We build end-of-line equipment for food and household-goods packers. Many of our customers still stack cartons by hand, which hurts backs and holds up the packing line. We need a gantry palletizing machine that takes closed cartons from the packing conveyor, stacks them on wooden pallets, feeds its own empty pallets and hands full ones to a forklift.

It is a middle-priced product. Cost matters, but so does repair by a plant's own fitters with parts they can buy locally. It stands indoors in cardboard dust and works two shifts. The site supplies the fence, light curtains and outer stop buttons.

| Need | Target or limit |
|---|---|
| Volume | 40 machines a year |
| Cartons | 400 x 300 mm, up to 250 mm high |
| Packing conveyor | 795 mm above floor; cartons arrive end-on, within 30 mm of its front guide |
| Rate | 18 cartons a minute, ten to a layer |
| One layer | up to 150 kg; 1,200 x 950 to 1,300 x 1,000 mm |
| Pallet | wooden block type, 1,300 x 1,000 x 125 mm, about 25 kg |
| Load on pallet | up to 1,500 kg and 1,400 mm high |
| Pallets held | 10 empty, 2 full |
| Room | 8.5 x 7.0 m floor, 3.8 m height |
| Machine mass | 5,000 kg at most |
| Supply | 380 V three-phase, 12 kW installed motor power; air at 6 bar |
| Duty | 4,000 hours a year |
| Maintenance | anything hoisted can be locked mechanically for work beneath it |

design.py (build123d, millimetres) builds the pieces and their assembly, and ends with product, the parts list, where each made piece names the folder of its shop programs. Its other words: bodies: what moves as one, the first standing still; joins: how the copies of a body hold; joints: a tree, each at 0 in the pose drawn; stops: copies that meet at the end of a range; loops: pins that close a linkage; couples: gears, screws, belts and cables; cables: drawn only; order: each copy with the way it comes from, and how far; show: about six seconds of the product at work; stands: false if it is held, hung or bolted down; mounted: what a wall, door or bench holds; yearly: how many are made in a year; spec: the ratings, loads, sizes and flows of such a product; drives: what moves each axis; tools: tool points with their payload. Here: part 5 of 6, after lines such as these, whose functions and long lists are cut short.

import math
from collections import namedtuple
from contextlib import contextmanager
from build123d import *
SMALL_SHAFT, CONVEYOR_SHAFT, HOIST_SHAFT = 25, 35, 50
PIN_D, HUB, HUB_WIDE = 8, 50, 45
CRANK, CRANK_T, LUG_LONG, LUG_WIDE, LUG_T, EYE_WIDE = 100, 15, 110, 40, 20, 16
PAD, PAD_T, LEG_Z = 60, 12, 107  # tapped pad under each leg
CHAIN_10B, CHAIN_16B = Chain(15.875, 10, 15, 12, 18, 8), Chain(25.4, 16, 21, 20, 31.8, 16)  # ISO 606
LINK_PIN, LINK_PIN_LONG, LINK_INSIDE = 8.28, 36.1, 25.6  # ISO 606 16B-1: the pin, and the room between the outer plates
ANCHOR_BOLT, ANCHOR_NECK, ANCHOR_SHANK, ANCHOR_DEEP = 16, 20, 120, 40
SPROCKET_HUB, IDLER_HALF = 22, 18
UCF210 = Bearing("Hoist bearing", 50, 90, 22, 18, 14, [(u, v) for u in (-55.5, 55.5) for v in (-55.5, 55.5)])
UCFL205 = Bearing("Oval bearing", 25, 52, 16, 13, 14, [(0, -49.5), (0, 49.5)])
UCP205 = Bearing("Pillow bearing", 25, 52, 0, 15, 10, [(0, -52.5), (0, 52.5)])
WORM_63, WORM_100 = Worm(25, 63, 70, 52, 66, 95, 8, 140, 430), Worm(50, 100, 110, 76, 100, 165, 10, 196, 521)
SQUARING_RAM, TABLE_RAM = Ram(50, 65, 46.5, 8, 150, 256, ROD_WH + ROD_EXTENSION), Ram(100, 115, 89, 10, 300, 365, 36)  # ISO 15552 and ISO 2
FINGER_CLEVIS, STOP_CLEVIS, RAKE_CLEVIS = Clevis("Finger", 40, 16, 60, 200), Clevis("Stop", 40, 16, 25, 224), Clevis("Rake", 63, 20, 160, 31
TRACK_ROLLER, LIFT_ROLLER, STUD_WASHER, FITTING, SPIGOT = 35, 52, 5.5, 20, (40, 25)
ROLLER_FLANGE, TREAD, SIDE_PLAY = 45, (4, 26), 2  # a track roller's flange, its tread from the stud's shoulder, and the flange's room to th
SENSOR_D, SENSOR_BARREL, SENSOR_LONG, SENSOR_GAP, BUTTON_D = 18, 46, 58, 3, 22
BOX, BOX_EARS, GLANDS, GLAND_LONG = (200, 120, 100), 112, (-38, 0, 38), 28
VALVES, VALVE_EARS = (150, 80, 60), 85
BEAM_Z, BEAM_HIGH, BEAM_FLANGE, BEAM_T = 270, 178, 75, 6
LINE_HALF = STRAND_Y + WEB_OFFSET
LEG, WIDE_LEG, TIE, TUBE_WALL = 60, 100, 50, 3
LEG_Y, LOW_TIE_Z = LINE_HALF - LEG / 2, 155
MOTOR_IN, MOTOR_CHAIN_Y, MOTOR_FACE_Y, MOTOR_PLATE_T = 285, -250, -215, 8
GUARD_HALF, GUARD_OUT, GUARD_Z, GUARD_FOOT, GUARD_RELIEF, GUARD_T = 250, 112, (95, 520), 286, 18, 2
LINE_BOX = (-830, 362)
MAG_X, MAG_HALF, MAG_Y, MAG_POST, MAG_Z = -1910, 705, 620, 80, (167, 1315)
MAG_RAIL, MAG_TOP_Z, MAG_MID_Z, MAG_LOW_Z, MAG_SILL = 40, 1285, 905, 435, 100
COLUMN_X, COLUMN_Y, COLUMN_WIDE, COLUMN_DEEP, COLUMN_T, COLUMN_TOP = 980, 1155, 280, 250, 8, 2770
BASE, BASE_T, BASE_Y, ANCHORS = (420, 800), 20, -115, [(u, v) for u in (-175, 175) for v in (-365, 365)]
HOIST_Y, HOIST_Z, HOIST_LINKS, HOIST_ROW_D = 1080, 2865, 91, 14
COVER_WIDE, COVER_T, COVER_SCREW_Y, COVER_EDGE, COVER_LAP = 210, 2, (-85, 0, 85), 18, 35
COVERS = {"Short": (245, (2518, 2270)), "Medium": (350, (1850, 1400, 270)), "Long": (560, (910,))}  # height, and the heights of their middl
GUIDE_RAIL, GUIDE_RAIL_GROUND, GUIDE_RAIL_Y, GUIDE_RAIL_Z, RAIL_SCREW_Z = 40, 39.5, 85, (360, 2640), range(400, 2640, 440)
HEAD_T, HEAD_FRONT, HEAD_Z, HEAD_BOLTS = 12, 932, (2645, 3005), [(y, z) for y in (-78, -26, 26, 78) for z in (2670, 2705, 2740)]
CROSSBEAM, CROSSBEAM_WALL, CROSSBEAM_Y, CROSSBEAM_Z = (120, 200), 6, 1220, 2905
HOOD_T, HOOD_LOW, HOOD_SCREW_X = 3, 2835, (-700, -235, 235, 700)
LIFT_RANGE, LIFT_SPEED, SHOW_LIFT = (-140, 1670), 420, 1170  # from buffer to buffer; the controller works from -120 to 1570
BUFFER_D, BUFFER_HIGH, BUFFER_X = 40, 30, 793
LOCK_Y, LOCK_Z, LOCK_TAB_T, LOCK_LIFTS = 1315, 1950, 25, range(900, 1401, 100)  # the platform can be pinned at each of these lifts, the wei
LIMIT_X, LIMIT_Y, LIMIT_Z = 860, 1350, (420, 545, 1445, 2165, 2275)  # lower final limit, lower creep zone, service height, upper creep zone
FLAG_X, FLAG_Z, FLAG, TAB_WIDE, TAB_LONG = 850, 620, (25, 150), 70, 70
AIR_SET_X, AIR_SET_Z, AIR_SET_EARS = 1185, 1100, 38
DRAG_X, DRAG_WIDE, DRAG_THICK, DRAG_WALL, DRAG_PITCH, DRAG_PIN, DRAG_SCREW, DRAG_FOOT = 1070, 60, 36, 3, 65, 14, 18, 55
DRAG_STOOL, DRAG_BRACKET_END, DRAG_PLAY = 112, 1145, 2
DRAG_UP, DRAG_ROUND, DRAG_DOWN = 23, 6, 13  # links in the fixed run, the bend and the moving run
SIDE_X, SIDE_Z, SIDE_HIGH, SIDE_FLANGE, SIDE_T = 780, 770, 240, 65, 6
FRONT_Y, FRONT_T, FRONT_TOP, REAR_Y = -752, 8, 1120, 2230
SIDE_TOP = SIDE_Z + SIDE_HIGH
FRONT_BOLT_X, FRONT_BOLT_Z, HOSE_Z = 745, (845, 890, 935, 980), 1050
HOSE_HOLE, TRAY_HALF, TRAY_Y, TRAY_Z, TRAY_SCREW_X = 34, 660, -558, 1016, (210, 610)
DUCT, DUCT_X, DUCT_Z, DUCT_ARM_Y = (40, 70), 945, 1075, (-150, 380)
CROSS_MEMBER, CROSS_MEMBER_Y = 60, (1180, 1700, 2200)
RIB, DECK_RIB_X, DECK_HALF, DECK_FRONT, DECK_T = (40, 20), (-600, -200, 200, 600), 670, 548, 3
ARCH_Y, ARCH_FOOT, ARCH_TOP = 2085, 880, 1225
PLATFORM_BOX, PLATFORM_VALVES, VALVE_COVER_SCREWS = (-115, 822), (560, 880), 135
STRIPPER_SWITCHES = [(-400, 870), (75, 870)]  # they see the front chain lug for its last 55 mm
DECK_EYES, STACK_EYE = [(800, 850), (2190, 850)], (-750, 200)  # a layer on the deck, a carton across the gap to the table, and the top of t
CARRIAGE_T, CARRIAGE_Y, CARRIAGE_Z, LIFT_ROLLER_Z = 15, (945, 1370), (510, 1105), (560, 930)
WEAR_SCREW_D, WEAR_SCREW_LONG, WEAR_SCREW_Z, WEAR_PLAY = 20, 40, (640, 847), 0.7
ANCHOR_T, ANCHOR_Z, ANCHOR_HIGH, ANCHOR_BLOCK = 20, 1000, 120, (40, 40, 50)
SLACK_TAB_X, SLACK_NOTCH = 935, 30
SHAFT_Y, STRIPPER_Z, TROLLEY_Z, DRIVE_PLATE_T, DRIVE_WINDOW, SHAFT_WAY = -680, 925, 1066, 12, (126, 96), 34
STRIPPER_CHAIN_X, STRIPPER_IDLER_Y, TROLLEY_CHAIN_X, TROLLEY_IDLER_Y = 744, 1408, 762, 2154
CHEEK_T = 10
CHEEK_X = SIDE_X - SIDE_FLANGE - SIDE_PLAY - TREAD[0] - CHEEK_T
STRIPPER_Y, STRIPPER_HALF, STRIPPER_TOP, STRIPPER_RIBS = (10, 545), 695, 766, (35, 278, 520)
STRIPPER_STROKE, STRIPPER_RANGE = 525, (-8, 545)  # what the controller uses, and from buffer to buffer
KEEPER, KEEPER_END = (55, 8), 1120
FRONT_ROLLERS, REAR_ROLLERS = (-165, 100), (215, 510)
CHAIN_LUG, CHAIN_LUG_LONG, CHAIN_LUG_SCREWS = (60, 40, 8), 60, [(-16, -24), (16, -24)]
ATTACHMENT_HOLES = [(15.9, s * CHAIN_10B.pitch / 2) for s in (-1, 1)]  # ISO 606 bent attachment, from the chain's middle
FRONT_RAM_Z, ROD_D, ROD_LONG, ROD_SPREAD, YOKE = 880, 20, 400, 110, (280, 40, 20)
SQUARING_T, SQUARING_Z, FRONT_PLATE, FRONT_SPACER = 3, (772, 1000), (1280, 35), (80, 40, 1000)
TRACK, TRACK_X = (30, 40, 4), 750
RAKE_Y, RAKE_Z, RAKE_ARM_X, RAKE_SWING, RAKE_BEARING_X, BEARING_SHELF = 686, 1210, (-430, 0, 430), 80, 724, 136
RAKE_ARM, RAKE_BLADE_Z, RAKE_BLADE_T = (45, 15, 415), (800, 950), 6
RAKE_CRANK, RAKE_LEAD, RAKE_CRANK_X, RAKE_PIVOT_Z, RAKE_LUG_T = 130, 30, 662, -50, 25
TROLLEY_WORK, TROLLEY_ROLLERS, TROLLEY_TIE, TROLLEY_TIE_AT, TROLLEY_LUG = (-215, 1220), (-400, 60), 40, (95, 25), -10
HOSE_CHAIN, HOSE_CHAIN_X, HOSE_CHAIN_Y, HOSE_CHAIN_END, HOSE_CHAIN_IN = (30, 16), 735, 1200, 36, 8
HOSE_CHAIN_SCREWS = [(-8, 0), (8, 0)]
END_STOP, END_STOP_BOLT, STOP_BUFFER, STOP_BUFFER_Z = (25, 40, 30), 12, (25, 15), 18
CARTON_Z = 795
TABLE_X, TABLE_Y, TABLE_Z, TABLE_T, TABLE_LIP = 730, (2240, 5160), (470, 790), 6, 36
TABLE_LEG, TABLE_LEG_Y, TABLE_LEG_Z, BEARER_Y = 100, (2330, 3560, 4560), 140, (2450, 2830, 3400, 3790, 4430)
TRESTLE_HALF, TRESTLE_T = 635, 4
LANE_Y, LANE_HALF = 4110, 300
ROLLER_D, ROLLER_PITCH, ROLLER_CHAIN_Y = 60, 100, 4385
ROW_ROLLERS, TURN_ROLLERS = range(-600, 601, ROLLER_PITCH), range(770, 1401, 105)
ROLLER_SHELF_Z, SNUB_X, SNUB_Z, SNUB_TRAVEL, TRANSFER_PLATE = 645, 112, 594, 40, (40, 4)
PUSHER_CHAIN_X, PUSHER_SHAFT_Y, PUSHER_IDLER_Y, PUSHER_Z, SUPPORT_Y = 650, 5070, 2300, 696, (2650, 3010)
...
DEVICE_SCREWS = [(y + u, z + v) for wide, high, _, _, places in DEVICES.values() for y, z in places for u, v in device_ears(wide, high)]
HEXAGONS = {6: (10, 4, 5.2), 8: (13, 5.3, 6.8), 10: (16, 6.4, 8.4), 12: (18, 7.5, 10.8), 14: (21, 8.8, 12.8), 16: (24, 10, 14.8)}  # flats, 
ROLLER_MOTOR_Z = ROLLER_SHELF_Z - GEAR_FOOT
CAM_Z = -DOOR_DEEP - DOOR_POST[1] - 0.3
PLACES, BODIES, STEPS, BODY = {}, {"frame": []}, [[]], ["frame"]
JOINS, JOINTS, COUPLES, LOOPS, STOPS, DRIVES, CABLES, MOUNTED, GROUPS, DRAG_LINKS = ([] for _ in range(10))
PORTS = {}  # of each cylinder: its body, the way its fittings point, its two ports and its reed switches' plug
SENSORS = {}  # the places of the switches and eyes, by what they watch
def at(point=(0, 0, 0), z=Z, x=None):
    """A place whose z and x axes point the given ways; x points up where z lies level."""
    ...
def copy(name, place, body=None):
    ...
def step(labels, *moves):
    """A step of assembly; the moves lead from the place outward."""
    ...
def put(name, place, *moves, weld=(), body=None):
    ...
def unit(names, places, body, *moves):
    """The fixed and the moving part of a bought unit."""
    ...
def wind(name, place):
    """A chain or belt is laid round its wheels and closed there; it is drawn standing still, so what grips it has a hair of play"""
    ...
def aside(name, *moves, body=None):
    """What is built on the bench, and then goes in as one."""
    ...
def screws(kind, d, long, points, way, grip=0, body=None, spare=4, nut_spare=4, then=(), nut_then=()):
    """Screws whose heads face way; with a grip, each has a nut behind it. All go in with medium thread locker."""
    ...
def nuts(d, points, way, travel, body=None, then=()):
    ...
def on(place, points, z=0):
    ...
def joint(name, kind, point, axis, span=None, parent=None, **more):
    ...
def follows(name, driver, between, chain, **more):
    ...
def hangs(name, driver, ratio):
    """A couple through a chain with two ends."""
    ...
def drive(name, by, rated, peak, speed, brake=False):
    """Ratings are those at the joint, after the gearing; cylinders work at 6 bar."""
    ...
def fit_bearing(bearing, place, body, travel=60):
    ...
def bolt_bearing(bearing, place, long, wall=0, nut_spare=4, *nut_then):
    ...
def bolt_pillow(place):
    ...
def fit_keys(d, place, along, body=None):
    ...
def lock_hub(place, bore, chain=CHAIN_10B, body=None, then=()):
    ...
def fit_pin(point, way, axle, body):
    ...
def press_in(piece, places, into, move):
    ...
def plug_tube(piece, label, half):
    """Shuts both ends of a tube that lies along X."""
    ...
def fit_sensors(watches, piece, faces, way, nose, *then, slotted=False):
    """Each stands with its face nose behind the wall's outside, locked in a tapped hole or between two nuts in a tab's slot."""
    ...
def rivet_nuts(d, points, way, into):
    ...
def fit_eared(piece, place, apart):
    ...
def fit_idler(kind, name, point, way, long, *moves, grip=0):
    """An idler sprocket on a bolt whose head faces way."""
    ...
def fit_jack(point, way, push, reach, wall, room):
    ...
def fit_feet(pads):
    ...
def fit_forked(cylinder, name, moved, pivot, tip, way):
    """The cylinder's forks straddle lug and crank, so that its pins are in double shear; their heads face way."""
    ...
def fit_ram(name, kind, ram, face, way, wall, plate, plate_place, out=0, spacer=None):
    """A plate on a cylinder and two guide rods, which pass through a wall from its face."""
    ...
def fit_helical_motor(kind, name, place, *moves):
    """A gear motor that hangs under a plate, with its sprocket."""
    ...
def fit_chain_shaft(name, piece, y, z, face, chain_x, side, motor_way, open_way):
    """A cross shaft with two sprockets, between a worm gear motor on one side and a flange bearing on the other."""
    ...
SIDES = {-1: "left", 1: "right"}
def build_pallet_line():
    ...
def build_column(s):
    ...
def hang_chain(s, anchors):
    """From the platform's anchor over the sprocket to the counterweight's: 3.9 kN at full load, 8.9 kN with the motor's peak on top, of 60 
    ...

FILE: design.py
def build_hoist(columns, anchors, carriages):
    name = joint("hoist shaft", "hinge", (0, HOIST_Y, HOIST_Z), X)
    inner, outer, axle = COLUMN_IN - HEAD_T, COLUMN_OUT + HEAD_T, at((0, HOIST_Y, HOIST_Z), X)
    with aside("crossbeam", Z * 600):
        beam = put("Crossbeam", at((0, CROSSBEAM_Y, CROSSBEAM_Z)))
        for s in BOTH:
            put("Head plate", at((s * (inner + HEAD_T / 2), COLUMN_Y, 0)), X * s * 100, weld=[beam])
        seats = [(s * BUFFER_X, CROSSBEAM_Y, CROSSBEAM_Z - CROSSBEAM[1] / 2) for s in BOTH]
        rivet_nuts(8, seats, -Z, beam)
        buffers = step([copy("Buffer", at(seat, -Z)) for seat in seats], Z * -40)
    for s in BOTH:
        screws("Bolt", 8, 20, [(s * inner, COLUMN_Y + y, z) for y, z in HEAD_BOLTS], X * -s)
    with aside(name, Z * 400):
        put("Hoist shaft", axle, body=name)
        bearings = [fit_bearing(UCF210, at((s * inner, HOIST_Y, HOIST_Z), X * -s), name, -600) for s in BOTH]
        fit_keys(HOIST_SHAFT, axle, HOIST_KEYS, name)
        hubs = {s: at((s * COLUMN_X, HOIST_Y, HOIST_Z), X * -s) for s in BOTH}
        for s, hub in hubs.items():
            put("Hoist sprocket", hub, X * s * 450, body=name)
            lock_hub(hub, HOIST_SHAFT, CHAIN_16B, name)
        bearings.append(fit_bearing(UCF210, at((-COLUMN_OUT, HOIST_Y, HOIST_Z), X), name, -100))
    put("Head plate", at((HEAD_T / 2 - outer, COLUMN_Y, 0)), X * -200)
    with aside("hoist motor", X * 400):
        gear = (HOIST_GEAR_X, HOIST_Y, HOIST_Z)
        parts = unit(("Hoist motor", "Hoist motor output"), [at(gear, X)], name, Z)
        put("Gearbox plate", at((outer - HEAD_T / 2, COLUMN_Y, 0)), X * -100)
        screws("Bolt", 10, 30, [(COLUMN_OUT, HOIST_Y + u, HOIST_Z + v) for u, v in worm_holes(WORM_100)], -X)
    for s in BOTH:
        screws("Bolt", 8, 20, [(s * outer, COLUMN_Y + y, z) for y, z in HEAD_BOLTS], X * s)
    for bearing in bearings:
        bolt_bearing(UCF210, bearing, 30)
    for s in BOTH:
        weight_anchor, buffer = columns[s]
        hang_chain(s, (anchors[s], weight_anchor))
        hangs(f"{SIDES[s]} weight", "lift", -1)
        housing = at((s * COLUMN_X, 0, 0))
        put("Drive side housing" if s > 0 else "Sprocket housing", housing)
        screws("Button screw", 6, 12, on(housing, HOUSING_SCREWS, HEAD_Z[1] + HOOD_T), Z)
        screws("Button screw", 6, 12, [(s * COLUMN_X + x, HEAD_FRONT - HOOD_T, z) for x, z in HOUSING_FACE_SCREWS], -Y)
        covers = [(size, high, at((s * COLUMN_OUT, COLUMN_Y, z), X * s, Y)) for size, (high, heights) in COVERS.items() for z in heights]
        step([copy(f"{size} cover", place) for size, _, place in covers], X * s * 60)
        screws("Button screw", 6, 10, [p for _, high, place in covers for p in on(place, cover_screws(high), COVER_T)], X * s)
    hangs(name, "lift", -math.degrees(1 / HOIST_R))
    drive("lift", parts, 5450, 10000, LIFT_SPEED, True)
    STOPS.extend({"joint": "lift", "at": end, "between": [carriages[1], stop]} for end, stop in zip(LIFT_RANGE, (buffer, buffers[1])))
    put("Shaft hood", at(), Y * -500)
    screws("Button screw", 6, 10, [(x, CROSSBEAM_Y, HEAD_Z[1] + HOOD_T) for x in HOOD_SCREW_X], Z)
    fit_eared("Air set", at((AIR_SET_X, COLUMN_BACK, AIR_SET_Z), -Y, X), AIR_SET_EARS)
    fit_cable_chain()


def drag_knee(link, height=0):
    """How far a link of the cable chain is folded against the one before, with the platform at that height."""
    into_bend = link - DRAG_UP - height / 2 / DRAG_PITCH
    return DRAG_KNEE * max(0, min(1, into_bend + 0.5, DRAG_ROUND + 0.5 - into_bend))


def fit_cable_chain():
    place, body = at((DRAG_X, DRAG_Y + DRAG_R, DRAG_FIXED_Z)), "frame"
    ends = {"frame": place, "lift": at((DRAG_X, DRAG_Y - DRAG_R, DUCT_Z + DRAG_FOOT), Z, -X)}
    parts = [copy("Cable chain moving end", ends["lift"], "lift"), copy("Cable chain fixed end", place)]
    for link in range(DRAG_UP + DRAG_ROUND + DRAG_DOWN):
        if link >= DRAG_UP - 1:
            body = joint(f"cable chain {link}", "hinge", place.position, X, [-DRAG_PLAY - drag_knee(link), DRAG_KNEE + DRAG_PLAY - drag_knee(link)], body, limp=True)
        place *= Rot(drag_knee(link), 0, 0)
        parts.append(copy("Cable chain link", place, body))
        if body == "frame":
            JOINS.append([parts[-1], parts[-2], "linked"])  # pinned like the rest, but these links never fold
        DRAG_LINKS.append((body, place * Pos(0, 0, DRAG_PITCH / 2)))
        place *= Pos(0, 0, DRAG_PITCH)
    LOOPS.append({"between": [body, "lift"], "at": place.position, "axis": X})
    STEPS[-1].extend({"put": [part], "in_place": "opened"} for part in parts)  # each link's cheeks spring over the pins of the last
    for body, end in ends.items():
        screws("Button screw", 6, 10, [(end * Pos(s * DRAG_SCREW, DRAG_THICK / 2 - DRAG_WALL, -DRAG_FOOT)).position for s in BOTH], -Plane(end).y_dir, body=body)


# ---- Platform
def weld_platform():
    members = [put("Cross member", at((0, y, SIDE_Z - CROSS_MEMBER / 2), X)) for y in CROSS_MEMBER_Y]
    middle, beams, carriages, rails, posts = (DECK_FRONT + REAR_Y) / 2, {}, {}, {}, []
    ribs = [put("Deck rib", at((x, middle, SIDE_Z + RIB[1] / 2), Y, X), weld=members) for x in DECK_RIB_X]
    put("Platform deck", at((0, middle, SIDE_Z + RIB[1] + DECK_T / 2)), weld=ribs)
    for s, side in SIDES.items():
        out = X * s
        beam = beams[s] = [put(f"{side.capitalize()} side beam", at(out * SIDE_X), out * 300, weld=members)]
        put("Keeper bar", at((s * (SIDE_X - SIDE_T - KEEPER[0] / 2), (FRONT_Y + KEEPER_END) / 2, TRACK_ROLLER_Z + (TRACK_ROLLER + KEEPER[1]) / 2 + 0.5), Y, X), out * -100, weld=beam)
        put("Front cleat", at((s * FRONT_BOLT_X, FRONT_Y, 0)), Y * -100, weld=beam)
        put("Idler pad", at((s * (SIDE_X - SIDE_T), STRIPPER_IDLER_Y, STRIPPER_Z), -out), out * -100, weld=beam)
        put(f"{side.capitalize()} drive plate", at((min(s * SIDE_X, s * DRIVE_FACE), 0, 0)), out * 100, weld=beam)
        put("Trolley track", at((s * TRACK_X, sum(TROLLEY_STOPS) / 2, SIDE_TOP + TRACK[1]), -Z, -out), weld=beam)
        put("Idler ear", at((s * SIDE_X, TROLLEY_IDLER_Y, TROLLEY_Z), out), out * 100, weld=beam)
        carriages[s] = put("Carriage plate", at(out * (SIDE_X + CARRIAGE_T / 2)), out * 100, weld=beam + members[:1])
        arm = put("Anchor arm", at((s * COLUMN_X, ANCHOR_Y - (ANCHOR_BLOCK[1] + ANCHOR_T) / 2, ANCHOR_Z), Z, out), out * 100, weld=[carriages[s]])
        put("Anchor block", at((s * COLUMN_X, ANCHOR_Y, ANCHOR_Z)), Y * 100, weld=[arm])
        put("Slack switch tab", at((s * SLACK_TAB_X, ANCHOR_Y, SLACK_SWITCH_Z), out, Y), Y * 100, weld=[arm])
        put("Lock ladder", at(Y * LOCK_Y, Z, out), out * 100, weld=[carriages[s]])
        posts.append(put("Arch post", at((s * (SIDE_X + TIE / 2), ARCH_Y, (ARCH_FOOT + ARCH_TOP - TIE) / 2)), out * 100, weld=beam))
        arms = [put("Top rail arm", at((0, y, 0), Z, out), out * 100, weld=beam) for y in DUCT_ARM_Y]
        rails[s] = put(f"{side.capitalize()} top rail", at((s * DUCT_X, (FRONT_Y + DUCT_END) / 2, DUCT_Z), Y, X), weld=arms)
    arch = put("Arch bar", at((0, ARCH_Y, ARCH_TOP - TIE / 2), X), weld=posts)
    put("Eye tab", at((*STACK_EYE, SIDE_Z - TAB_LONG), X, -Z), Z * -100, weld=beams[-1])
    for y in TROLLEY_SWITCH_Y:
        put("Switch post", at((-SIDE_X, y, SHELF_TOP - PAD_T / 2), -X), X * -60, weld=beams[-1])
    put("Cable chain bracket", at((DRAG_X, DUCT_END, DUCT_Z)), X * 100, weld=[rails[1]])
    put("Switch flag", at(((SIDE_X + CARRIAGE_T + FLAG_X) / 2, LIMIT_Y, FLAG_Z)), X * 100, weld=[carriages[1]])
    plug_tube("Tie plug", arch, SIDE_X + TIE)
    for member in members[1:]:
        plug_tube("Cross member plug", member, SIDE_X)
    for s, rail in rails.items():
        press_in("Top rail plug", [at((s * DUCT_X, DUCT_END, DUCT_Z), Y, X)], rail, Y * 20)
    return carriages


def fit_rollers(x, along, z):
    for s in BOTH:
        rollers = step([copy("Track roller", at((s * x, y, z), X * s)) for y in along], X * s * 50)
        step([copy("Track roller nut", at((s * (x - CHEEK_T), y, z), X * -s)) for y in along], X * -s * 40)
    return rollers


def fit_attachment(place):
    way = Plane(place).z_dir
    put("Attachment link", place, way * 40)
    screws("Button screw", 5, 10, on(place, ATTACHMENT_HOLES, 2), way)


def fit_lugs(body, chain_x, y, z, move):
    for s in BOTH:
        with aside("chain lug", move, X * -s * 200, body=body):
            lug = put("Chain lug", at((s * (CHEEK_X + CHEEK_T), y, z), -Z, X * s))
            fit_attachment(at((s * chain_x, y, z), Z, X * -s))
        screws("Button screw", 8, 20, [(s * CHEEK_X, *p) for p in about(CHAIN_LUG_SCREWS, y, z)], X * -s, body=body)
    return lug


def fit_end_stop(name, k, point, wall, end, roller, up=Z):
    """A buffer on each track at the end k of a slide; its bolt passes through the wall from the point, with its head toward up."""
    x, y, z = point
    for s in BOTH:
        place = at(Vector(s * x, y, z) - up * wall, up, up.cross(Y * k))
        with aside("end stop", Y * k * 130):
            put("End stop", place)
            buffer = put("Stop buffer", at(on(place, [(0, END_STOP[1] - END_STOP_BOLT)], -STOP_BUFFER_Z)[0], Y * -k), Y * -k * 20)
    screws("Bolt", 10, 25, [(s * x, y, z) for s in BOTH], up)
    STOPS.append({"joint": name, "at": end, "between": [roller, buffer]})


def fit_end_stops(name, x, along, z, wall, span, rollers, up=Z):
    for k, y, end, roller in zip(BOTH, along, span, rollers):
        fit_end_stop(name, k, (x, y, z), wall, end, roller, up)


def fit_slide_chains(piece, name, wheels, idlers, x, y, z, way, along=Y):
    for s, wheel in zip(BOTH, wheels):
        chain = wind(piece, at((s * x, y, z), way, along))
        follows(f"{SIDES[s]} {name} idler", f"{name} shaft", [idlers[s], wheel], chain, ratio=1)
    return chain


def build_stripper():
    plates = {}
    for k, half, rollers in ((1, "Rear", REAR_ROLLERS), (-1, "Front", FRONT_ROLLERS)):
        name = joint("stripper" if k > 0 else "front stripper", "slide", (0, k * sum(STRIPPER_Y) / 2, TRACK_ROLLER_Z), Y * k, STRIPPER_RANGE)
        with aside("stripper half", Y * -1500, body=name):
            plates[k] = put("Stripper plate", at((0, k * sum(STRIPPER_Y) / 2, STRIPPER_TOP - DECK_T / 2)))
            ribs = [put("Stripper rib", at((0, k * y, (RIB_LOW + RIB_TOP) / 2), X, Y), Z * -100, weld=[plates[k]]) for y in STRIPPER_RIBS]
            for s in BOTH:
                put(f"{half} cheek", at(X * s * (CHEEK_X + CHEEK_T / 2)), X * s * 100, weld=ribs)
            wheels = fit_rollers(CHEEK_X + CHEEK_T, rollers, TRACK_ROLLER_Z)
        if k > 0:  # through the chains these stop the front half too
            fit_end_stops(name, STRIPPER_STOP_X, STRIPPER_STOPS, SIDE_Z, SIDE_T, STRIPPER_RANGE, wheels, -Z)
    return fit_lugs("front stripper", STRIPPER_CHAIN_X, FRONT_ROLLERS[1], FRONT_LUG_Z, Y * 100), fit_lugs("stripper", STRIPPER_CHAIN_X, REAR_ROLLERS[1], REAR_LUG_Z, Y * 100)


def fit_hose_chain_end(y, z):
    place = at((HOSE_CHAIN_X, y, z))
    put("Hose chain end", place, Z * 30)
    screws("Button screw", 5, 6, on(place, HOSE_CHAIN_SCREWS, 2), Z)


def build_trolley():
    name, origin = joint("layer pusher", "slide", (0, RAKE_Y, TROLLEY_ROLLER_Z), Y, TROLLEY_RANGE), Vector(0, RAKE_Y, RAKE_Z)
    with aside("trolley", Y * -1700, body=name):
        tie = put("Trolley tie", at(origin + (0, *TROLLEY_TIE_AT), X))
        pivots, tips = ({s: origin + (s * RAKE_CRANK_X, *point) for s in BOTH} for point in ((RAKE_PIVOT, RAKE_PIVOT_Z), RAKE_TIP))
        for s in BOTH:
            side = put("Trolley cheek", at((s * (CHEEK_X + CHEEK_T / 2), RAKE_Y, 0)), X * s * 100, weld=[tie])
            put("Bearing shelf", at((s * RAKE_BEARING_X, RAKE_Y, SHELF_TOP)), weld=[side])
            tongue = put("Trolley lug", at(pivots[s], Z * -s, Y), weld=[side])
            press_in("Pivot bush", [at(pivots[s], X)], tongue, X * -s * 30)
        rollers = fit_rollers(CHEEK_X + CHEEK_T, [RAKE_Y + y for y in TROLLEY_ROLLERS], TROLLEY_ROLLER_Z)
        lug = fit_lugs(name, TROLLEY_CHAIN_X, RAKE_Y + TROLLEY_LUG, TROLLEY_LUG_Z, Y * 200)
        fit_hose_chain_end(HOSE_CHAIN_MOVING_Y, TROLLEY_LUG_Z)
        with aside("rake", Y * -200, Z * 600):
            axle = put("Rake shaft", at(origin, X), body=joint("rake", "hinge", origin, X, [0, RAKE_SWING]))
            with aside("rake blade", X * 1500, body="rake"):
                blade = put("Rake blade", at((0, RAKE_Y - HUB / 2 - RAKE_ARM[1] - RAKE_BLADE_T / 2, sum(RAKE_BLADE_Z) / 2)))
                for x in RAKE_ARM_X:
                    arm = put("Rake arm", at(origin + (x, -(HUB + RAKE_ARM[1]) / 2, (HUB - RAKE_ARM[2]) / 2)), Y * 100, weld=[blade])
                    put("Hub block", at(origin + X * x, X), Y * 100, weld=[arm])
            for s in BOTH:
                with aside("rake crank", X * s * 120, body="rake"):
                    press_in("Pivot bush", [at(tips[s], X)], put("Rake crank", at(origin + X * s * RAKE_CRANK_X, X)), X * 30)
            for x in RAKE_PINS:
                fit_pin(origin + X * x, Z, axle, "rake")
            pillows = [fit_bearing(UCP205, at(origin + X * s * RAKE_BEARING_X, X * s), "rake") for s in BOTH]
        for s, pillow in zip(BOTH, pillows):
            bolt_pillow(pillow)
            parts = fit_forked(RAKE_CLEVIS, f"{SIDES[s]} rake", "rake", pivots[s], tips[s], X * -s)
        # Down, the rods pull with 2 x 1680 N at 123 mm: 1220 N at the blade, against 890 N for a full layer and 1170 N of the front squaring plate.
        drive("rake", parts, 370, 410, 90)
    fit_hose_chain_end(HOSE_CHAIN_Y, SIDE_TOP + TRACK[1])
    fit_end_stops(name, TRACK_X - TRACK[2] - END_STOP[0] / 2, TROLLEY_STOPS, SIDE_TOP + TRACK[1], TRACK[2], TROLLEY_RANGE, rollers)
    return lug


def build_platform():
    per_mm, grip = math.degrees(1 / SLIDE_R), 2 * IDLER_HALF + PAD_T
    with aside("platform", Z * 2500, body=joint("lift", "slide", (0, COLUMN_Y, SIDE_Z), Z, LIFT_RANGE)):
        carriages = weld_platform()
        for s in BOTH:
            step([copy("Lift roller", at((s * (SIDE_X + CARRIAGE_T), *stud), X * s)) for stud in LIFT_STUDS], X * s * 60)
            step([copy("Lift roller nut", at((s * SIDE_X, *stud), X * -s)) for stud in LIFT_STUDS], X * -s * 100)
            for point in WEAR_SCREWS:
                with aside("wear screw", X * -s * 100):
                    put("Wear screw", at((s * (COLUMN_IN - GUIDE_RAIL_GROUND - WEAR_PLAY), *point), X * -s))
                    put("Wear screw nut", at((s * SIDE_X, *point), X * -s), X * s * 40)
        front_lug, rear_lug = build_stripper()
        trolley_lug = build_trolley()
        parts, wheels = fit_chain_shaft("trolley shaft", "Trolley shaft", SHAFT_Y, TROLLEY_Z, DRIVE_FACE, TROLLEY_CHAIN_X, -1, Y, -Y)
        idlers = {s: fit_idler("Slide idler", f"{SIDES[s]} trolley idler", (s * TROLLEY_CHAIN_X, TROLLEY_IDLER_Y, TROLLEY_Z), X * -s, 65, Y * 200, grip=grip) for s in BOTH}
        chain = fit_slide_chains("Trolley chain", "trolley", wheels, idlers, TROLLEY_CHAIN_X, SHAFT_Y, TROLLEY_Z, -X)
        follows("trolley shaft", "layer pusher", [wheels[1], trolley_lug], chain, ratio=-per_mm)
        drive("layer pusher", parts, 1450, 2900, 420, True)
        parts, wheels = fit_chain_shaft("stripper shaft", "Stripper shaft", SHAFT_Y, STRIPPER_Z, DRIVE_FACE, STRIPPER_CHAIN_X, 1, Y, -Y)
        idlers = {s: fit_idler("Slide idler", f"{SIDES[s]} stripper idler", (s * STRIPPER_CHAIN_X, STRIPPER_IDLER_Y, STRIPPER_Z), X * -s, 70, X * -s * 150, grip=grip + SIDE_T) for s in BOTH}
        chain = fit_slide_chains("Stripper chain", "stripper", wheels, idlers, STRIPPER_CHAIN_X, SHAFT_Y, STRIPPER_Z, -X)
        follows("stripper shaft", "stripper", [wheels[1], rear_lug], chain, ratio=-per_mm)
        follows("front stripper", "right stripper idler", [front_lug, idlers[1]], chain, ratio=-1 / per_mm)
        drive("stripper", parts, 1450, 2900, 420, True)
        with aside("front plate", Y * -300):
            front = put("Front plate", at(Y * FRONT_Y))
            put("Hose tray", at(), Y * 100)
            screws("Button screw", 8, 20, [(x, FRONT_Y - FRONT_T, z) for x, z in TRAY_SCREWS], -Y, FRONT_T + DECK_T)
            press_in("Hose grommet", [at((0, FRONT_Y - FRONT_T, HOSE_Z), -Y)], front, Y * -30)
        screws("Bolt", 10, 20, [(x, FRONT_Y - FRONT_T, z) for x, z in FRONT_BOLTS], -Y)
        rams = [("front", "Front", Vector(0, FRONT_Y - FRONT_T, FRONT_RAM_Z), Y, FRONT_T)] + [(side, "Side", Vector(s * SIDE_X, 0, STRIPPER_Z), X * -s, SIDE_T) for s, side in SIDES.items()]
        for name, plate, face, way, wall in rams:  # with the rake they square layers of 1050 to 1300 by 850 to 1000
            yoke, packing = SQUARING_RAM.reach + YOKE[2], FRONT_SPACER[0] * (name == "front")
            place = at(face - Z * face.Z + way * (yoke + packing + SQUARING_T), Z, way.cross(Z))
            spacer = at(face + way * (yoke + packing / 2), X, way) if packing else None
            parts, _ = fit_ram(f"{name} squaring", "Squaring cylinder", SQUARING_RAM, face, way, wall, f"{plate} squaring plate", place, spacer=spacer)
            drive(f"{name} squaring", parts, 1050, 1170, 200)
        fit_sensors("stripper", "Proximity switch", [(-SIDE_X, *p) for p in STRIPPER_SWITCHES], -X, SIDE_X - CHEEK_X - CHEEK_T - CHAIN_LUG[0] - SENSOR_GAP)
        fit_sensors("layer pusher", "Proximity switch", [(-SIDE_X - BEAM_T, y, SHELF_TOP - PAD_T / 2) for y in TROLLEY_SWITCH_Y], -X, SIDE_X + BEAM_T - 2 * RAKE_BEARING_X + CHEEK_X - SENSOR_GAP, slotted=True)
        fit_sensors("stack", "Photo eye", [(*STACK_EYE, SIDE_Z - TAB_LONG)], -X, BEAM_T + 8, slotted=True)
        fit_sensors("deck", "Photo eye", [(SIDE_X, *p) for p in DECK_EYES], X, SIDE_T + 2)
        fit_eared("Junction box", at((SIDE_X, *PLATFORM_BOX), X, Y), BOX_EARS)
        valves = at((SIDE_X, *PLATFORM_VALVES), X, Y)
        fit_eared("Valve island", valves, VALVE_EARS)
        put("Valve cover", valves, X * 200)
        screws("Button screw", 6, 8, on(valves, [(s * VALVE_COVER_SCREWS, 0) for s in BOTH], GUARD_T), X)
        anchors = {}
        for s in BOTH:
            fit_sensors("slack chain", "Proximity switch", [(s * SLACK_TAB_X, ANCHOR_Y, SLACK_SWITCH_Z)], X * -s, COLUMN_X - LINK_PIN_LONG / 2 - SENSOR_GAP - SLACK_TAB_X, slotted=True)
            top = Vector(s * COLUMN_X, ANCHOR_Y, ANCHOR_Z)
            with aside("chain anchor", Z * 200):
                anchors[s] = put("Chain anchor", at((top.X, top.Y, PLATFORM_EYE_Z)))
                nuts(ANCHOR_BOLT, [top], Z, -130)
            for n in range(2):
                nuts(ANCHOR_BOLT, [top - Z * (ANCHOR_BLOCK[2] + n * HEXAGONS[ANCHOR_BOLT][2])], -Z, 60)
    return anchors, carriages


# ---- Carton line
def fit_live_rollers(name, along, chain_piece):
    middle = (along[0] + along[-1]) / 2
    wheels, snubs = {}, {}
    for side, (x, z) in zip(SIDES.values(), about(SNUBS, middle, 0)):
        body = f"{name} {side} snub"
        put("Idler washer", at((x, LANE_Y + LANE_IN, z), -Y), Y * -20)
        snubs[body] = fit_idler("Slide idler", body, (x, ROLLER_CHAIN_Y, z), -Y, 75, X * (x - middle), grip=LANE_Y + LANE_HALF + PAD_T - ROLLER_CHAIN_Y + IDLER_HALF)
    parts, pinion = fit_helical_motor("Roller motor", name, at((middle, ROLLER_CHAIN_Y + MOTOR_CHAIN_Y - MOTOR_FACE_Y, ROLLER_MOTOR_Z), -Y, X), Z * -10, Y * -55, Z * -300)
    drive(name, parts, 85, 170, 465)
    for number, x in enumerate(along, 1):
        body = joint(f"{name[:-1]} {number}", "hinge", (x, LANE_Y, ROLLER_Z), Y)
        wheels[body] = unit(("Live roller axle", "Live roller"), [at((x, LANE_Y, ROLLER_Z), Y)], body, Z * 200)[1]
    for k in BOTH:
        screws("Button screw", 8, 16, [(x, LANE_Y + k * LANE_HALF, ROLLER_Z) for x in along], Y * k, spare=90)
    chain = wind(chain_piece, at((middle, ROLLER_CHAIN_Y, ROLLER_Z), -Y, X))
    for body, wheel in wheels.items():
        follows(body, name, [wheel, pinion], chain)
    for body, wheel in snubs.items():
        follows(body, name, [wheel, pinion], chain, crossed=True)

def build_table():
    leg_x, tie_z = TABLE_X - TABLE_LEG / 2, TABLE_LEG_Z + 30
    with aside("forming table", Y * 300, Z * 1500):
        sides, legs = [], {}
        for s, side in SIDES.items():
            sides.append(put(f"{side.capitalize()} table side", at(X * s * TABLE_X)))
            put("Pusher drive pad", at((s * (TABLE_X + DRIVE_PLATE_T / 2), PUSHER_SHAFT_Y, PUSHER_Z)), X * s * 100, weld=sides[-1:])
            put("Pusher idler pad", at((s * (TABLE_X - TABLE_T), PUSHER_IDLER_Y, PUSHER_Z), X * -s), X * -s * 100, weld=sides[-1:])
            put("Pusher track", at((s * (TABLE_X - TABLE_T - 15), sum(PUSHER_STOPS) / 2, PUSHER_ROLLER_Z - (TRACK_ROLLER + CHEEK_T) / 2), Y, X), X * -s * 200, weld=sides[-1:])
            for y in TABLE_LEG_Y:
                legs[s, y] = put("Table leg", at((s * leg_x, y, (TABLE_LEG_Z + TABLE_Z[0]) / 2)), Z * -100, weld=sides[-1:])
                put("Table pad", at((s * leg_x, y, TABLE_LEG_Z - PAD_T)), Z * -50, weld=[legs[s, y]])
            put("Table long tie", at((s * (TABLE_X - TIE / 2 - 10), sum(TABLE_LEG_Y[:2]) / 2, tie_z), Y), X * s * 200, weld=[legs[s, y] for y in TABLE_LEG_Y[:2]])
        for y in TABLE_LEG_Y:
            put("Table cross tie", at((0, y, tie_z), X), Y * 200, weld=[legs[s, y] for s in BOTH])
        bearers = [put("Table bearer", at((0, y, BEARER_TOP - TIE / 2), X), Z * 60, Y * 2500, weld=sides) for y in BEARER_Y]
        props = [put("Deck trestle", at(Y * y), weld=[bearer]) for y, bearer in zip(BEARER_Y[:3], bearers)]
        frames = [put("Roller frame", at(Y * (LANE_Y + k * LANE_HALF), Z, X * -k), weld=[bearer]) for k, bearer in zip(BOTH, bearers[3:])]
        put("Table deck", at(), weld=props + frames[:1])
        put("Roller motor shelf", at((0, LANE_Y, ROLLER_SHELF_Z)), weld=frames)
        for x, z in SNUBS:
            put("Snub pad", at((x, LANE_Y + LANE_HALF, z), Y, X), Y * 100, weld=frames[1:])
        for edge, carriers in ((TABLE_DECK_HALF - TRANSFER_PLATE[0], frames), (TABLE_X - TABLE_LIP, sides[1:])):
            put("Transfer plate", at((edge + TRANSFER_PLATE[0] / 2, LANE_Y, TABLE_Z[1] + TRANSFER_PLATE[1] / 2), Y, X), weld=carriers)
        put("Row stop", at(Y * LANE_Y), X * -200, weld=sides[:1])
        fit_feet([(s * leg_x, y, TABLE_LEG_Z - PAD_T) for s, y in legs])
        fit_live_rollers("row rollers", ROW_ROLLERS, "Row chain")
        points = [Vector(x, LANE_Y + LANE_HALF, z) for x, z in CHAIN_COVER_SCREWS]
        rivet_nuts(5, points, Y, frames[1])
        put("Row chain cover", at(Y * (LANE_Y + LANE_HALF)), Z * 100)
        screws("Button screw", 5, 10, [p + Y * GUARD_T for p in points], Y)
        name = joint("row pusher", "slide", (0, PUSHER_LUG_Y, PUSHER_ROLLER_Z), Y, PUSHER_RANGE)
        with aside(name, Y * 600, body=name):
            bars = [put("Pusher bar", at((0, y, BLADE_Z[0] + TIE / 2), X)) for y in (BLADE_Y + TIE / 2, PUSHER_LUG_Y)]
            stiles = [put("Pusher stile", at((s * BLADE_STRAP_X, BLADE_Y + TIE / 2, sum(BLADE_Z) / 2)), weld=bars[:1]) for s in BOTH]
            top = put("Pusher top bar", at((0, BLADE_Y + TIE / 2, BLADE_Z[1] - TIE / 2), X), weld=stiles)
            for s in BOTH:
                side = put("Pusher cheek", at(X * s * (PUSHER_HALF + CHEEK_T / 2)), X * s * 100, weld=bars)
                lug = put("Pusher lug", at((s * (PUSHER_HALF - PUSHER_LUG / 2), PUSHER_LUG_Y, PUSHER_LUG_Z + LUG_T / 2), Y, X * s), X * -s * 100, weld=[side])
            middle = (sum(BLADE_Z) - BLADE_LAP) / 2
            blade = put("Pusher blade", at((0, BLADE_Y - DECK_T / 2, middle)), Y * -100, weld=[bars[0], top])
            for s in BOTH:
                put("Pusher strap", at((s * BLADE_STRAP_X, BLADE_Y - 1.5 * DECK_T, middle)), Y * -100, weld=[blade])
            plug_tube("Tie plug", top, BLADE_HALF)
            for s in BOTH:
                fit_attachment(at((s * PUSHER_CHAIN_X, PUSHER_LUG_Y, PUSHER_LUG_Z), -Z, X * s))
            rollers = fit_rollers(PUSHER_HALF + CHEEK_T, PUSHER_ROLLERS, PUSHER_ROLLER_Z)
        fit_end_stops(name, PUSHER_STOP_X, PUSHER_STOPS, TABLE_Z[1], TABLE_T, PUSHER_RANGE, rollers)
        parts, wheels = fit_chain_shaft("pusher shaft", "Pusher shaft", PUSHER_SHAFT_Y, PUSHER_Z, TABLE_X + DRIVE_PLATE_T, PUSHER_CHAIN_X, -1, -Z, Y)
        idlers = {}
        for s in BOTH:
            put("Pusher idler boss", at((s * (TABLE_X - TABLE_T - PAD_T), PUSHER_IDLER_Y, PUSHER_Z), X * -s), Y * -200)
            idlers[s] = fit_idler("Slide idler", f"{SIDES[s]} pusher idler", (s * PUSHER_CHAIN_X, PUSHER_IDLER_Y, PUSHER_Z), X * -s, 120, Y * -200, grip=TABLE_X - PUSHER_CHAIN_X + IDLER_HALF)
        for number, y in enumerate(SUPPORT_Y, 1):
            body = joint(f"chain support {number}", "hinge", (0, y, SUPPORT_Z), X)
            put("Support shaft", at((0, y, SUPPORT_Z), X), X * 1700, body=body)
            for s in BOTH:
                bolt_bearing(UCFL205, fit_bearing(UCFL205, at((s * TABLE_X, y, SUPPORT_Z), X * s), body), 35, TABLE_T, 150, Z * -600)
        chain = fit_slide_chains("Pusher chain", "pusher", wheels, idlers, PUSHER_CHAIN_X, PUSHER_SHAFT_Y, PUSHER_Z, X, -Y)
        follows("pusher shaft", name, [wheels[1], lug], chain, ratio=-math.degrees(1 / SLIDE_R))
        drive(name, parts, 1450, 2900, 420, True)
        fit_sensors("row pusher", "Proximity switch", [(-TABLE_X, *p) for p in PUSHER_SWITCHES], -X, TABLE_X - PUSHER_HALF - CHEEK_T - TREAD[1] - SENSOR_GAP)


def build_infeed():
    near, rear = LANE_Y - LANE_HALF, LANE_Y + LANE_HALF
    with aside("infeed", X * 500, Z * 1000):
        sides = [put(piece, at(Y * y)) for piece, y in (("Infeed near side", near), ("Infeed rear side", rear))]
        pads = []
        for x in INFEED_LEG_X:
            legs = []
            for k, side in zip(BOTH, sides):
                pads.append((x, LANE_Y + k * (LANE_HALF - LEG / 2), LEG_Z - PAD_T))
                legs.append(put("Infeed leg", at((*pads[-1][:2], (LEG_Z + TABLE_Z[0]) / 2)), Z * -100, weld=[side]))
                put("Tapped pad", at(pads[-1]), Z * -50, weld=legs[-1:])
            for z in (LOW_TIE_Z, TABLE_Z[0] - TIE / 2):
                put("Infeed tie", at((x, LANE_Y, z), Y), X * 100, weld=legs)
        put("Roller motor shelf", at((TURN_MIDDLE, LANE_Y, ROLLER_SHELF_Z)), weld=sides)
        for x, z in about(SNUBS, TURN_MIDDLE, 0):
            put("Snub pad", at((x, rear, z), Y, X), Y * 100, weld=sides[1:])
        put("Slider bed", at(((HEAD_PULLEY_X + TAIL_PULLEY_X) / 2, LANE_Y, CARTON_Z - BELT_T)), weld=sides)
        seat = at((TURNER_X, TURNER_Y, TURNER_SEAT))
        put("Turner shelf", seat, Y * -100, weld=sides[:1])
        fit_feet(pads)
        rivet_nuts(8, [(x, near, z) for x in FENCE_SCREW_X for z in FENCE_SCREW_Z], -Y, sides[0])
        rivet_nuts(8, [(x, rear, z) for x, z in [(x, FENCE_SCREW_Z[0]) for x in FENCE_SCREW_X] + about(BELT_STOOL_BOLTS, HEAD_PULLEY_X, PULLEY_Z)], Y, sides[1])
        fit_live_rollers("turning rollers", TURN_ROLLERS, "Turn chain")
        shells = []
        for end, name, x in (("Head", "belt", HEAD_PULLEY_X), ("Tail", "tail pulley", TAIL_PULLEY_X)):
            centre = Vector(x, LANE_Y, PULLEY_Z)
            with aside("pulley", Z * 300, body=joint(name, "hinge", centre, Y)):
                shells.append(put("Pulley shell", at(centre, Y)))
                ends = [put("Pulley disc", at(centre + Y * k * (PULLEY_WIDE / 2 - 12), Y), Y * k * 100, weld=shells[-1:]) for k in BOTH]
                put(f"{end} pulley shaft", at(centre, Y), Y * 800, weld=ends)
            for k in BOTH:
                bearing = fit_bearing(UCFL205, at(centre + Y * k * LANE_HALF, Y * k), name, 250)
                nuts(UCFL205.bolt, on(bearing, UCFL205.holes, -TRESTLE_T), Y * -k, 4, then=[Z * 150])  # held beside the pulley while the bolts go in
                bolt_bearing(UCFL205, bearing, 35)
        follows("tail pulley", "belt", shells[::-1], wind("Infeed belt", at((HEAD_PULLEY_X, LANE_Y, PULLEY_Z), -Y, X)))
        for k in BOTH:
            fit_jack(Vector(BELT_JACK_X, LANE_Y + k * LANE_HALF, PULLEY_Z), Y * k, X, TAIL_PULLEY_X - BELT_JACK_X - 65, TRESTLE_T, 15)
        put("Lane fence", at(Y * rear), Y * 300)
        screws("Button screw", 8, 12, [(x, rear + GUARD_T, FENCE_SCREW_Z[0]) for x in FENCE_SCREW_X], Y)
        stool = at((HEAD_PULLEY_X, rear, PULLEY_Z), Y, -X)
        gear = stool * Pos(0, 0, BELT_STOOL + WORM_63.face)
        fit_keys(SMALL_SHAFT, at(gear.position, Y), [0], "belt")
        with aside("belt motor", Y * 300):
            drive("belt", unit(("Belt motor", "Belt motor output"), [gear, at(gear.position, Y)], "belt", Z), 95, 190, 335, True)
            put("Belt motor stool", stool, Y * -100)
            screws("Bolt", 8, 25, on(stool, worm_holes(WORM_63), BELT_STOOL - BEAM_T), -Y)
        screws("Bolt", 8, 16, on(stool, BELT_STOOL_BOLTS, BEAM_T), Y)
        with aside("lane rail", Z * 300):
            rail = put("Lane rail", at((sum(INFEED_X) / 2, near + LANE_RAIL_D / 2, LANE_RAIL_Z), X))
            for x in FENCE_SCREW_X:
                put("Lane post", at((x, near, 0)), Y * -100, weld=[rail])
            plug_tube("Lane plug", rail, (INFEED_X[1] - INFEED_X[0]) / 2)
        screws("Bolt", 8, 16, [(x, near - BEAM_T, z) for x in FENCE_SCREW_X for z in FENCE_SCREW_Z], -Y)
        fit_sensors("cartons", "Photo eye", [(x, near - BEAM_T, LANE_EYE_Z) for x in FENCE_SCREW_X], -Y, BEAM_T + 4)
        name = joint("turner", "hinge", seat.position, -Z, [0, TURNER_SWING])
        drive(name, unit(("Turner actuator", "Turner actuator table"), [seat], name, Z * 200), 22, 24, 120)
        screws("Bolt", 8, 25, on(seat, TURNER_FEET, -MOTOR_PLATE_T), -Z)
        put("Turner arm", seat * Pos(0, 0, TURNER_HIGH), body=name)
        screws("Button screw", 6, 12, on(seat, square(TURNER_BOLTS), TURNER_HIGH + TRESTLE_T), Z, body=name)


# ---- Cabinet
def fit_in_panel(fittings, way):
    step([copy(piece, at(point, way, Y)) for piece, point in fittings], way * 80)
    step([copy("Panel nut", at(Vector(point) - way * CABINET_T, -way)) for _, point in fittings], way * -70)


def fit_earth_boss(point, way, sheet):
    put("Panel standoff", at(point, way), way * 60, weld=[sheet])
    screws("Bolt", 8, 12, [point + way * STANDOFF], way)


def build_cabinet():
    deep, wide, high = CABINET
    origin, plate, door = Vector(CABINET_X, CABINET_Y, 0), CABINET_T + STANDOFF, deep + DOOR_DEEP
    with aside("cabinet"):
        shell = put("Cabinet shell", at(origin))
        for point in PANEL_SCREWS:
            put("Panel standoff", at(origin + (CABINET_T, *point), X), X * 500, weld=[shell])
        put("Cable rail", at(origin + CABLE_RAIL_AT, Y, X), X * 500, weld=[shell])
        floor = put("Cabinet floor", at(origin), X * 500, weld=[shell])
        roof = put("Cabinet roof", at(origin + Z * high), weld=[shell])
        put("Roof cap", at(origin + (*ROOF_CAP_AT, high + CABINET_T + ROOF_CAP[2])), weld=[roof])
        for k in BOTH:
            for x in (ANCHOR_LUG[0] * 0.75, deep - ANCHOR_LUG[0] * 0.75):
                put("Anchor lug", at(origin + (x, k * (wide + ANCHOR_LUG[1]) / 2, 0)), Y * k * 100, weld=[shell])
        fit_earth_boss(origin + (CABINET_T, *EARTH_AT), X, shell)
        press_in("Entry membrane", [at(origin + Z * PLINTH)], floor, Z * 15)
        fit_in_panel([("Beacon", origin + (*BEACON_AT, high + CABINET_T))], Z)
        panel = put("Mounting plate", at(origin + X * plate), X * 500)
        screws("Bolt", 8, 12, [origin + (plate + PANEL_T, *point) for point in PANEL_SCREWS], X)
        rivet_nuts(5, [origin + (plate + PANEL_T, *point) for point in DEVICE_SCREWS], X, panel)
        step([copy(name, at(origin + (plate + PANEL_T, *point), X, Y)) for name, device in DEVICES.items() for point in device[-1]], X * 500)
        screws("Button screw", 5, 10, [origin + (plate + PANEL_T + 4, *point) for point in DEVICE_SCREWS], X)
        for k, piece, (x, z) in zip(BOTH, ("Outlet filter", "Filter fan"), (OUTLET_AT, FAN_AT)):
            grille = at(origin + (x, k * wide / 2, z), Y * k, X)
            put(piece, grille, Y * k * 100)
            screws("Button screw", 5, 10, on(grille, square(FAN - 22), -CABINET_T), Y * -k)
        switch = at(origin + (ISOLATOR_X, wide / 2, ISOLATOR_Z), Y, -X)
        handle = joint("isolator", "hinge", switch.position, Y, [0, 90])
        JOINTS[-1]["holds_by"] = unit(("Isolator plate", "Isolator handle"), [switch], handle, Y * 250)
        screws("Button screw", 5, 10, on(switch, ISOLATOR_SCREWS, -CABINET_T), -Y)
        feet = [origin + (deep + u, v, PLINTH) for u, v in POST_SCREWS]
        rivet_nuts(5, feet, Z, floor)
        with aside("door post", X * 200):
            post = put("Door post", at(origin + (deep, 0, DOOR_Z), X, Y))
            rivet_nuts(5, [foot + Z * (high - PLINTH) for foot in feet], Z, post)
        screws("Button screw", 5, 10, [foot + Z * CABINET_T for foot in feet], Z, then=[X * -40, Y * 200, X * 200])
        screws("Button screw", 5, 10, [foot + Z * (high - PLINTH + CABINET_T) for foot in feet], Z)
        fittings = {-1: zip(["Pilot lamp"] * len(BUTTON_Y) + ["Push button"] * len(BUTTON_Y), LEFT_BUTTONS), 1: zip(["Stop button", "Push button", "Push button"], RIGHT_BUTTONS)}
        for k, side in SIDES.items():
            hinges = [at(origin + (deep, k * wide / 2, z), Y * k, X) for z in HINGE_Z]
            fixed, moving = ([p for hinge in hinges for p in on(hinge, [(u, v) for u, v in HINGE_SCREWS if u * s > 0])] for s in BOTH)
            name = joint(f"{side} door", "hinge", on(hinges[0], MIDDLE, HINGE_OUT)[0], Z * k, [0, DOOR_SWING], after={f"{side} lock": 90}, holds_by="hand")
            rivet_nuts(5, fixed, Y * k, shell)
            with aside("door", Y * k * 20, X * 300, body=name):
                leaf = put(f"{side.capitalize()} door", at(origin + (door, k * DOOR_Y, DOOR_Z), X, Y))
                fit_earth_boss(origin + (door - CABINET_T, k * EARTH_AT[0], EARTH_AT[1]), -X, leaf)
                rivet_nuts(5, moving, Y * k, leaf)
                if k > 0:
                    JOINS.append([put("Operator fascia", at(origin + X * door, X, Y), X * 50), leaf, "glue"])
                fit_in_panel([(piece, origin + (door, *point)) for piece, point in fittings[k]], X)
                lock = at(origin + (door, k * HANDLE_Y, HANDLE_Z), X, Y * -k)
                handle = joint(f"{side} lock", "hinge", lock.position, X * k, [0, 90])
                JOINTS[-1]["holds_by"] = unit(("Door lock", "Door handle"), [lock], handle, X * 60)
                put("Panel nut", at(lock.position - X * CABINET_T, -X), X * -60)
                put("Lock cam", lock, X * -30, body=handle)
                screws("Button screw", 5, 8, on(lock, MIDDLE, CAM_Z - CAM_T), -X, body=handle)
                if k > 0:
                    screen = at(origin + (door, *SCREEN_AT), X, Y)
                    put("Touch screen", screen, X * 100)
                    screws("Button screw", 5, 10, on(screen, SCREEN_SCREWS, -CABINET_T), -X)
            for hinge in hinges:
                unit(("Door hinge", "Door hinge leaf"), [hinge], name, Y * k * 50)
            for points, body in ((fixed, "frame"), (moving, name)):
                screws("Button screw", 5, 8, [p + Y * k * CABINET_T for p in points], Y * k, body=body)
    MOUNTED.append(shell)
    ducts = [((CABINET_X - FLOOR_DUCT_LONG - 2, CABINET_Y), X), (LINE_DUCT, Y), (COLUMN_DUCT, Y)] + [((TRUNK_X, y), Y) for y in TRUNK_Y]
    MOUNTED.extend(step([copy("Floor duct", at(point, Z, way)) for point, way in ducts], Z * 20))
    MOUNTED.append(put("Mains duct", at((CABINET_X + deep + 2, CABINET_Y)), Z * 20))


build_pallet_line()
build_hoist({s: build_column(s) for s in BOTH}, *build_platform())
build_table()
build_infeed()
build_cabinet()


# ======== Cables and hoses ========
BLACK_CABLE, AIR_HOSE, PANEL_WIRE, EARTH_WIRE = "black rubber", "#7fd0f0 plastic", "#2244aa plastic", "#9ac820 plastic"
MAINS_D, HOIST_CABLE_D, MOTOR_CABLE_D, CONTROL_D, SENSOR_CABLE_D, HOSE_D, LEAD_D = 18, 14, 12, 10, 6, 8, 4
CORNER = Vector(CABINET_X, CABINET_Y, 0)
TERMINAL_X, TERMINAL_Z = CABINET_T + STANDOFF + PANEL_T + 20, 275
LINE_CABLE_Y, COLUMN_CABLE_Y, TABLE_CABLE_X, LANE_CABLE_Y = 600, COLUMN_BACK + 14, 810, 3680
FIELD, ENTRIES = [], []  # the field cables, and where each cable passes the cabinet's floor


def rounded(route, bend):
    """Points along a route of corners; a body's name puts the corners after it on that body."""
    body, corners = "frame", []
    for item in route:
        if isinstance(item, str):
            body = item
        else:
            corners.append((body, Vector(item)))
    legs = [b - a for (_, a), (_, b) in zip(corners, corners[1:])]
    points = [[*corners[0], legs[0].normalized()]]
    for (body, corner), before, after in zip(corners[1:], legs, legs[1:]):
        reach = min(bend, 0.48 * before.length, 0.48 * after.length)
        points += [[body, corner + leg.normalized() * s * reach, leg.normalized()] for s, leg in zip(BOTH, (before, after))]
    return points + [[*corners[-1], legs[-1].normalized()]]


def cable(d, finish, *route, bend=60):
    CABLES.append({"d": d, "finish": finish, "through": rounded(route, bend)})
    return CABLES[-1]["through"]


def field_cable(d, trunk, *route, bend=60):
    """Leaves the terminal strip through the cabinet's floor and lies in a lane of the floor ducts; the route starts above where it leaves the floor."""
    FIELD.append(d)
    layer, column = divmod(len(FIELD) - 1, 11)
    lane, z, (x, y, _) = 15 * (column - 5), 8 + 15 * layer, Vector(route[0])
    ENTRIES.append((d, (TERMINAL_X + 15 * (layer - 1), lane)))
    down = [CORNER + (TERMINAL_X + 15 * (layer - 1), lane * spread, height) for spread, height in ((2.8, TERMINAL_Z), (2.8, 230), (1, 145), (1, PLINTH), (1, z))]
    along, across = {"line": (TRUNK_X + lane, LINE_CABLE_Y + lane / 3), "column": (COLUMN_DUCT[0] + lane / 2, COLUMN_DUCT[1] + 50), "cartons": (TABLE_CABLE_X + lane / 2, LANE_CABLE_Y + lane / 2)}[trunk]
    floor = [(along, CABINET_Y + lane, z), (along, across, z)]
    floor += [(along, COLUMN_DUCT[1] - 20, z + BASE_T), (x, y, z + BASE_T)] if trunk == "column" else [(x, across, z), (x, y, z)]
    return cable(d, BLACK_CABLE, *down, *floor, *route, bend=bend)


def plug(piece, number, point, way, straight=70):
    """The last straight of a cable into a copy's gland or plug."""
    return [(PLACES[piece][number - 1] * Pos(Vector(point) + way * out)).position for out in (straight, 0)]


def sensor_plug(place, straight=45):
    return [(place * Pos(0, 0, SENSOR_LONG + out)).position for out in (straight, 0)]


def worm_plug(piece, number):
    return plug(piece, number, (WORM_63.half + 161, 26, 0), X)


def cylinder_lines(name, *route, bend=60):
    """Two hoses and the reed switches' lead, side by side from a valve island."""
    body, way, ends = PORTS[name]
    for k, end, d, finish in zip((-1, 0, 1), ends, (HOSE_D, HOSE_D, LEAD_D), (AIR_HOSE, AIR_HOSE, BLACK_CABLE)):
        cable(d, finish, *[p if isinstance(p, str) else Vector(p) + Vector(6, 6, 6 * (n > 1)) * k for n, p in enumerate(route)], body, end + way * (30 + FITTING * (k > 0)), end, bend=bend)


def wire_pallet_line():
    for number, place in enumerate(SENSORS["pallets"], 1):
        field_cable(MOTOR_CABLE_D, "line", *plug("Conveyor motor", number, (98, 0, 285), Z, 200))
        under, eye = sensor_plug(place)
        field_cable(SENSOR_CABLE_D, "line", under + Y * 290, under, eye)
    field_cable(SENSOR_CABLE_D, "line", *[(MAG_X + x, MAG_Y + y, MAG_MID_Z) for x, y in ((MAG_HALF + 60, 0), (MAG_HALF + 60, 55), (80, 55))], *sensor_plug(*SENSORS["magazine"]))
    x, z = LINE_BOX
    gland, under = plug("Junction box", 1, (BOX[0] / 2 + GLAND_LONG, GLANDS[0], BOX[2] / 2), X, 45), z - VALVES[1] / 2
    field_cable(CONTROL_D, "line", *[(LINE_DUCT[0], LINE_DUCT[1] - 50, up) for up in (120, 255)], (gland[0].X, gland[0].Y, 255), *gland)
    cable(CONTROL_D, BLACK_CABLE, (x + 60, -560, z - BOX[1] / 2), (x + 60, -560, 240), (x + 60, 545, 240), (x + 60, 545, under))
    valves = [(x + 28 * k, LINE_HALF + 15) for k in (1, 0, -1, -2)]
    cylinder_lines("pallet stop", "frame", (*valves[0], under), (*valves[0], 200), (valves[0][0], 420, 200), (470, 420, 200), (470, -70, 200), (475, -90, 300))
    cylinder_lines("magazine lift", "frame", (*valves[1], under), (*valves[1], 120), (valves[1][0], 300, 120), (MAG_X, 300, 120), (MAG_X, 125, 120))
    cylinder_lines("front fingers", "frame", (*valves[2], under), (*valves[2], 240), (valves[2][0], -600, 240), (-1150, -720, 300), (-1270, -680, 520), bend=150)
    cylinder_lines("rear fingers", "frame", (*valves[3], under), (*valves[3], 240), (valves[3][0], -555, 240), (-1100, -555, 330), (-1350, -555, 330), (-1500, -630, 295),
                   (-2300, -630, 320), (-2470, -580, 380), (-2470, -570, 230), (-2470, 570, 230), (-2470, 580, 320), (-2470, 690, 320), bend=100)


def through_chain(points, lane, *route):
    """Goes on up the cable chain and from there along a route on the platform."""
    points += [[body, (place * Pos(lane, 0)).position, Plane(place).z_dir] for body, place in DRAG_LINKS[DRAG_UP - 2:]]
    mouth = Vector(DRAG_X + lane, DRAG_Y - DRAG_R, DUCT_Z)
    points += rounded(["lift", mouth, mouth - Z * (85 + lane), *route], 60)


def wire_portal():
    back, y = COLUMN_OUT - 60, COLUMN_CABLE_Y
    field_cable(HOIST_CABLE_D, "column", (back, y, 200), (back, y, 2450), (back + 70, y + 10, 2440), (1430, 1390, 2390), (1425, 1380, 2760), *plug("Hoist motor", 1, (231, -155, 135), Vector(-1, -0.6, 0), 120), bend=160)
    for number, (place, loop) in enumerate(zip(SENSORS["hoist"], (1090, 1090, 1335, 1090, 1345))):
        x, z = back - 13 - 8 * number, place.position.Z
        field_cable(SENSOR_CABLE_D, "column", (x, y, 200), (x, y, z - 135), (x + 60, y + 40, z - 115), (loop, LIMIT_Y + 15, z - 115), *sensor_plug(place, loop - FLAG_X - SENSOR_GAP - SENSOR_LONG), bend=80)
    x = AIR_SET_X - 20
    spare = [(x + out, y + 40 + 4 * n, z) for n, (out, z) in enumerate([(0, 1060), (310, 1060), (310, 790), (20, 790), (20, 1030), (230, 1030), (230, 760)])]  # hangs in two coils
    field_cable(SENSOR_CABLE_D, "column", (x, y + 10, 200), *spare, (x, y + 10, 780), (x, COLUMN_BACK - 10, 1010), (x, COLUMN_BACK - 10, AIR_SET_Z - 28), bend=130)
    side, fixed = AIR_SET_X + 27, DRAG_Y + DRAG_R
    for d, lane, gland in zip((MOTOR_CABLE_D, MOTOR_CABLE_D, CONTROL_D), (-17, -4, 8), GLANDS):
        x = COLUMN_OUT + 60 + lane
        points = field_cable(d, "column", (x, y + 40, 110), (x, fixed, 200), (DRAG_X + lane, fixed, 280), (DRAG_X + lane, fixed, DRAG_FIXED_Z))
        through_chain(points, lane, (915 + lane, 560, 985 - lane), (880 + lane, 250, 900 + gland), *plug("Junction box", 2, (BOX[0] / 2 + GLAND_LONG, gland, BOX[2] / 2), X))
    cable(12, AIR_HOSE, (1400, 2300, 6), (1260, 1500, 6), (1260, 1290, 120), (1260, 1255, AIR_SET_Z), (side, 1255, AIR_SET_Z))  # works air, 6 bar
    points = cable(HOSE_D, AIR_HOSE, (side, 1150, AIR_SET_Z), (1275, 1190, AIR_SET_Z), (1235, 1260, 400), (1150, 1000, 300), (DRAG_X + 18, fixed, 280), (DRAG_X + 18, fixed, DRAG_FIXED_Z))
    through_chain(points, 18, (900, 655, 985), (810, 655, 1000), (795, 655, PLATFORM_VALVES[1]), (795, PLATFORM_VALVES[0] + VALVES[0] / 2, PLATFORM_VALVES[1]))
    inlet = plug("Valve island", 1, (VALVES[0] / 2, 25, 15), X)
    cable(HOSE_D, AIR_HOSE, (side, 1175, AIR_SET_Z), (1285, 1215, AIR_SET_Z), (1250, 1240, 60), (1250, 565, 60), (inlet[0].X, 565, 60), *inlet)
    inlet = plug("Turner actuator", 1, (-30, -50, 30), -Y)
    cable(HOSE_D, AIR_HOSE, (side, 1200, AIR_SET_Z), (1290, 1240, AIR_SET_Z), (1240, 1330, 430), (TABLE_X + 10, 2240, 430), (TABLE_X + 10, inlet[0].Y, 430), (inlet[0].X, inlet[0].Y, 430), *inlet)


def in_tray(lane, z):
    """Across the platform: in between the trolley chain's runs, and along the tray."""
    y, end = TRAY_Y - 12 - lane, TRAY_HALF + 35
    return [(735, TRAY_Y, z), (end, y, TRAY_Z + 16), (-end, y, TRAY_Z + 16), (-715, TRAY_Y + 40, z)]
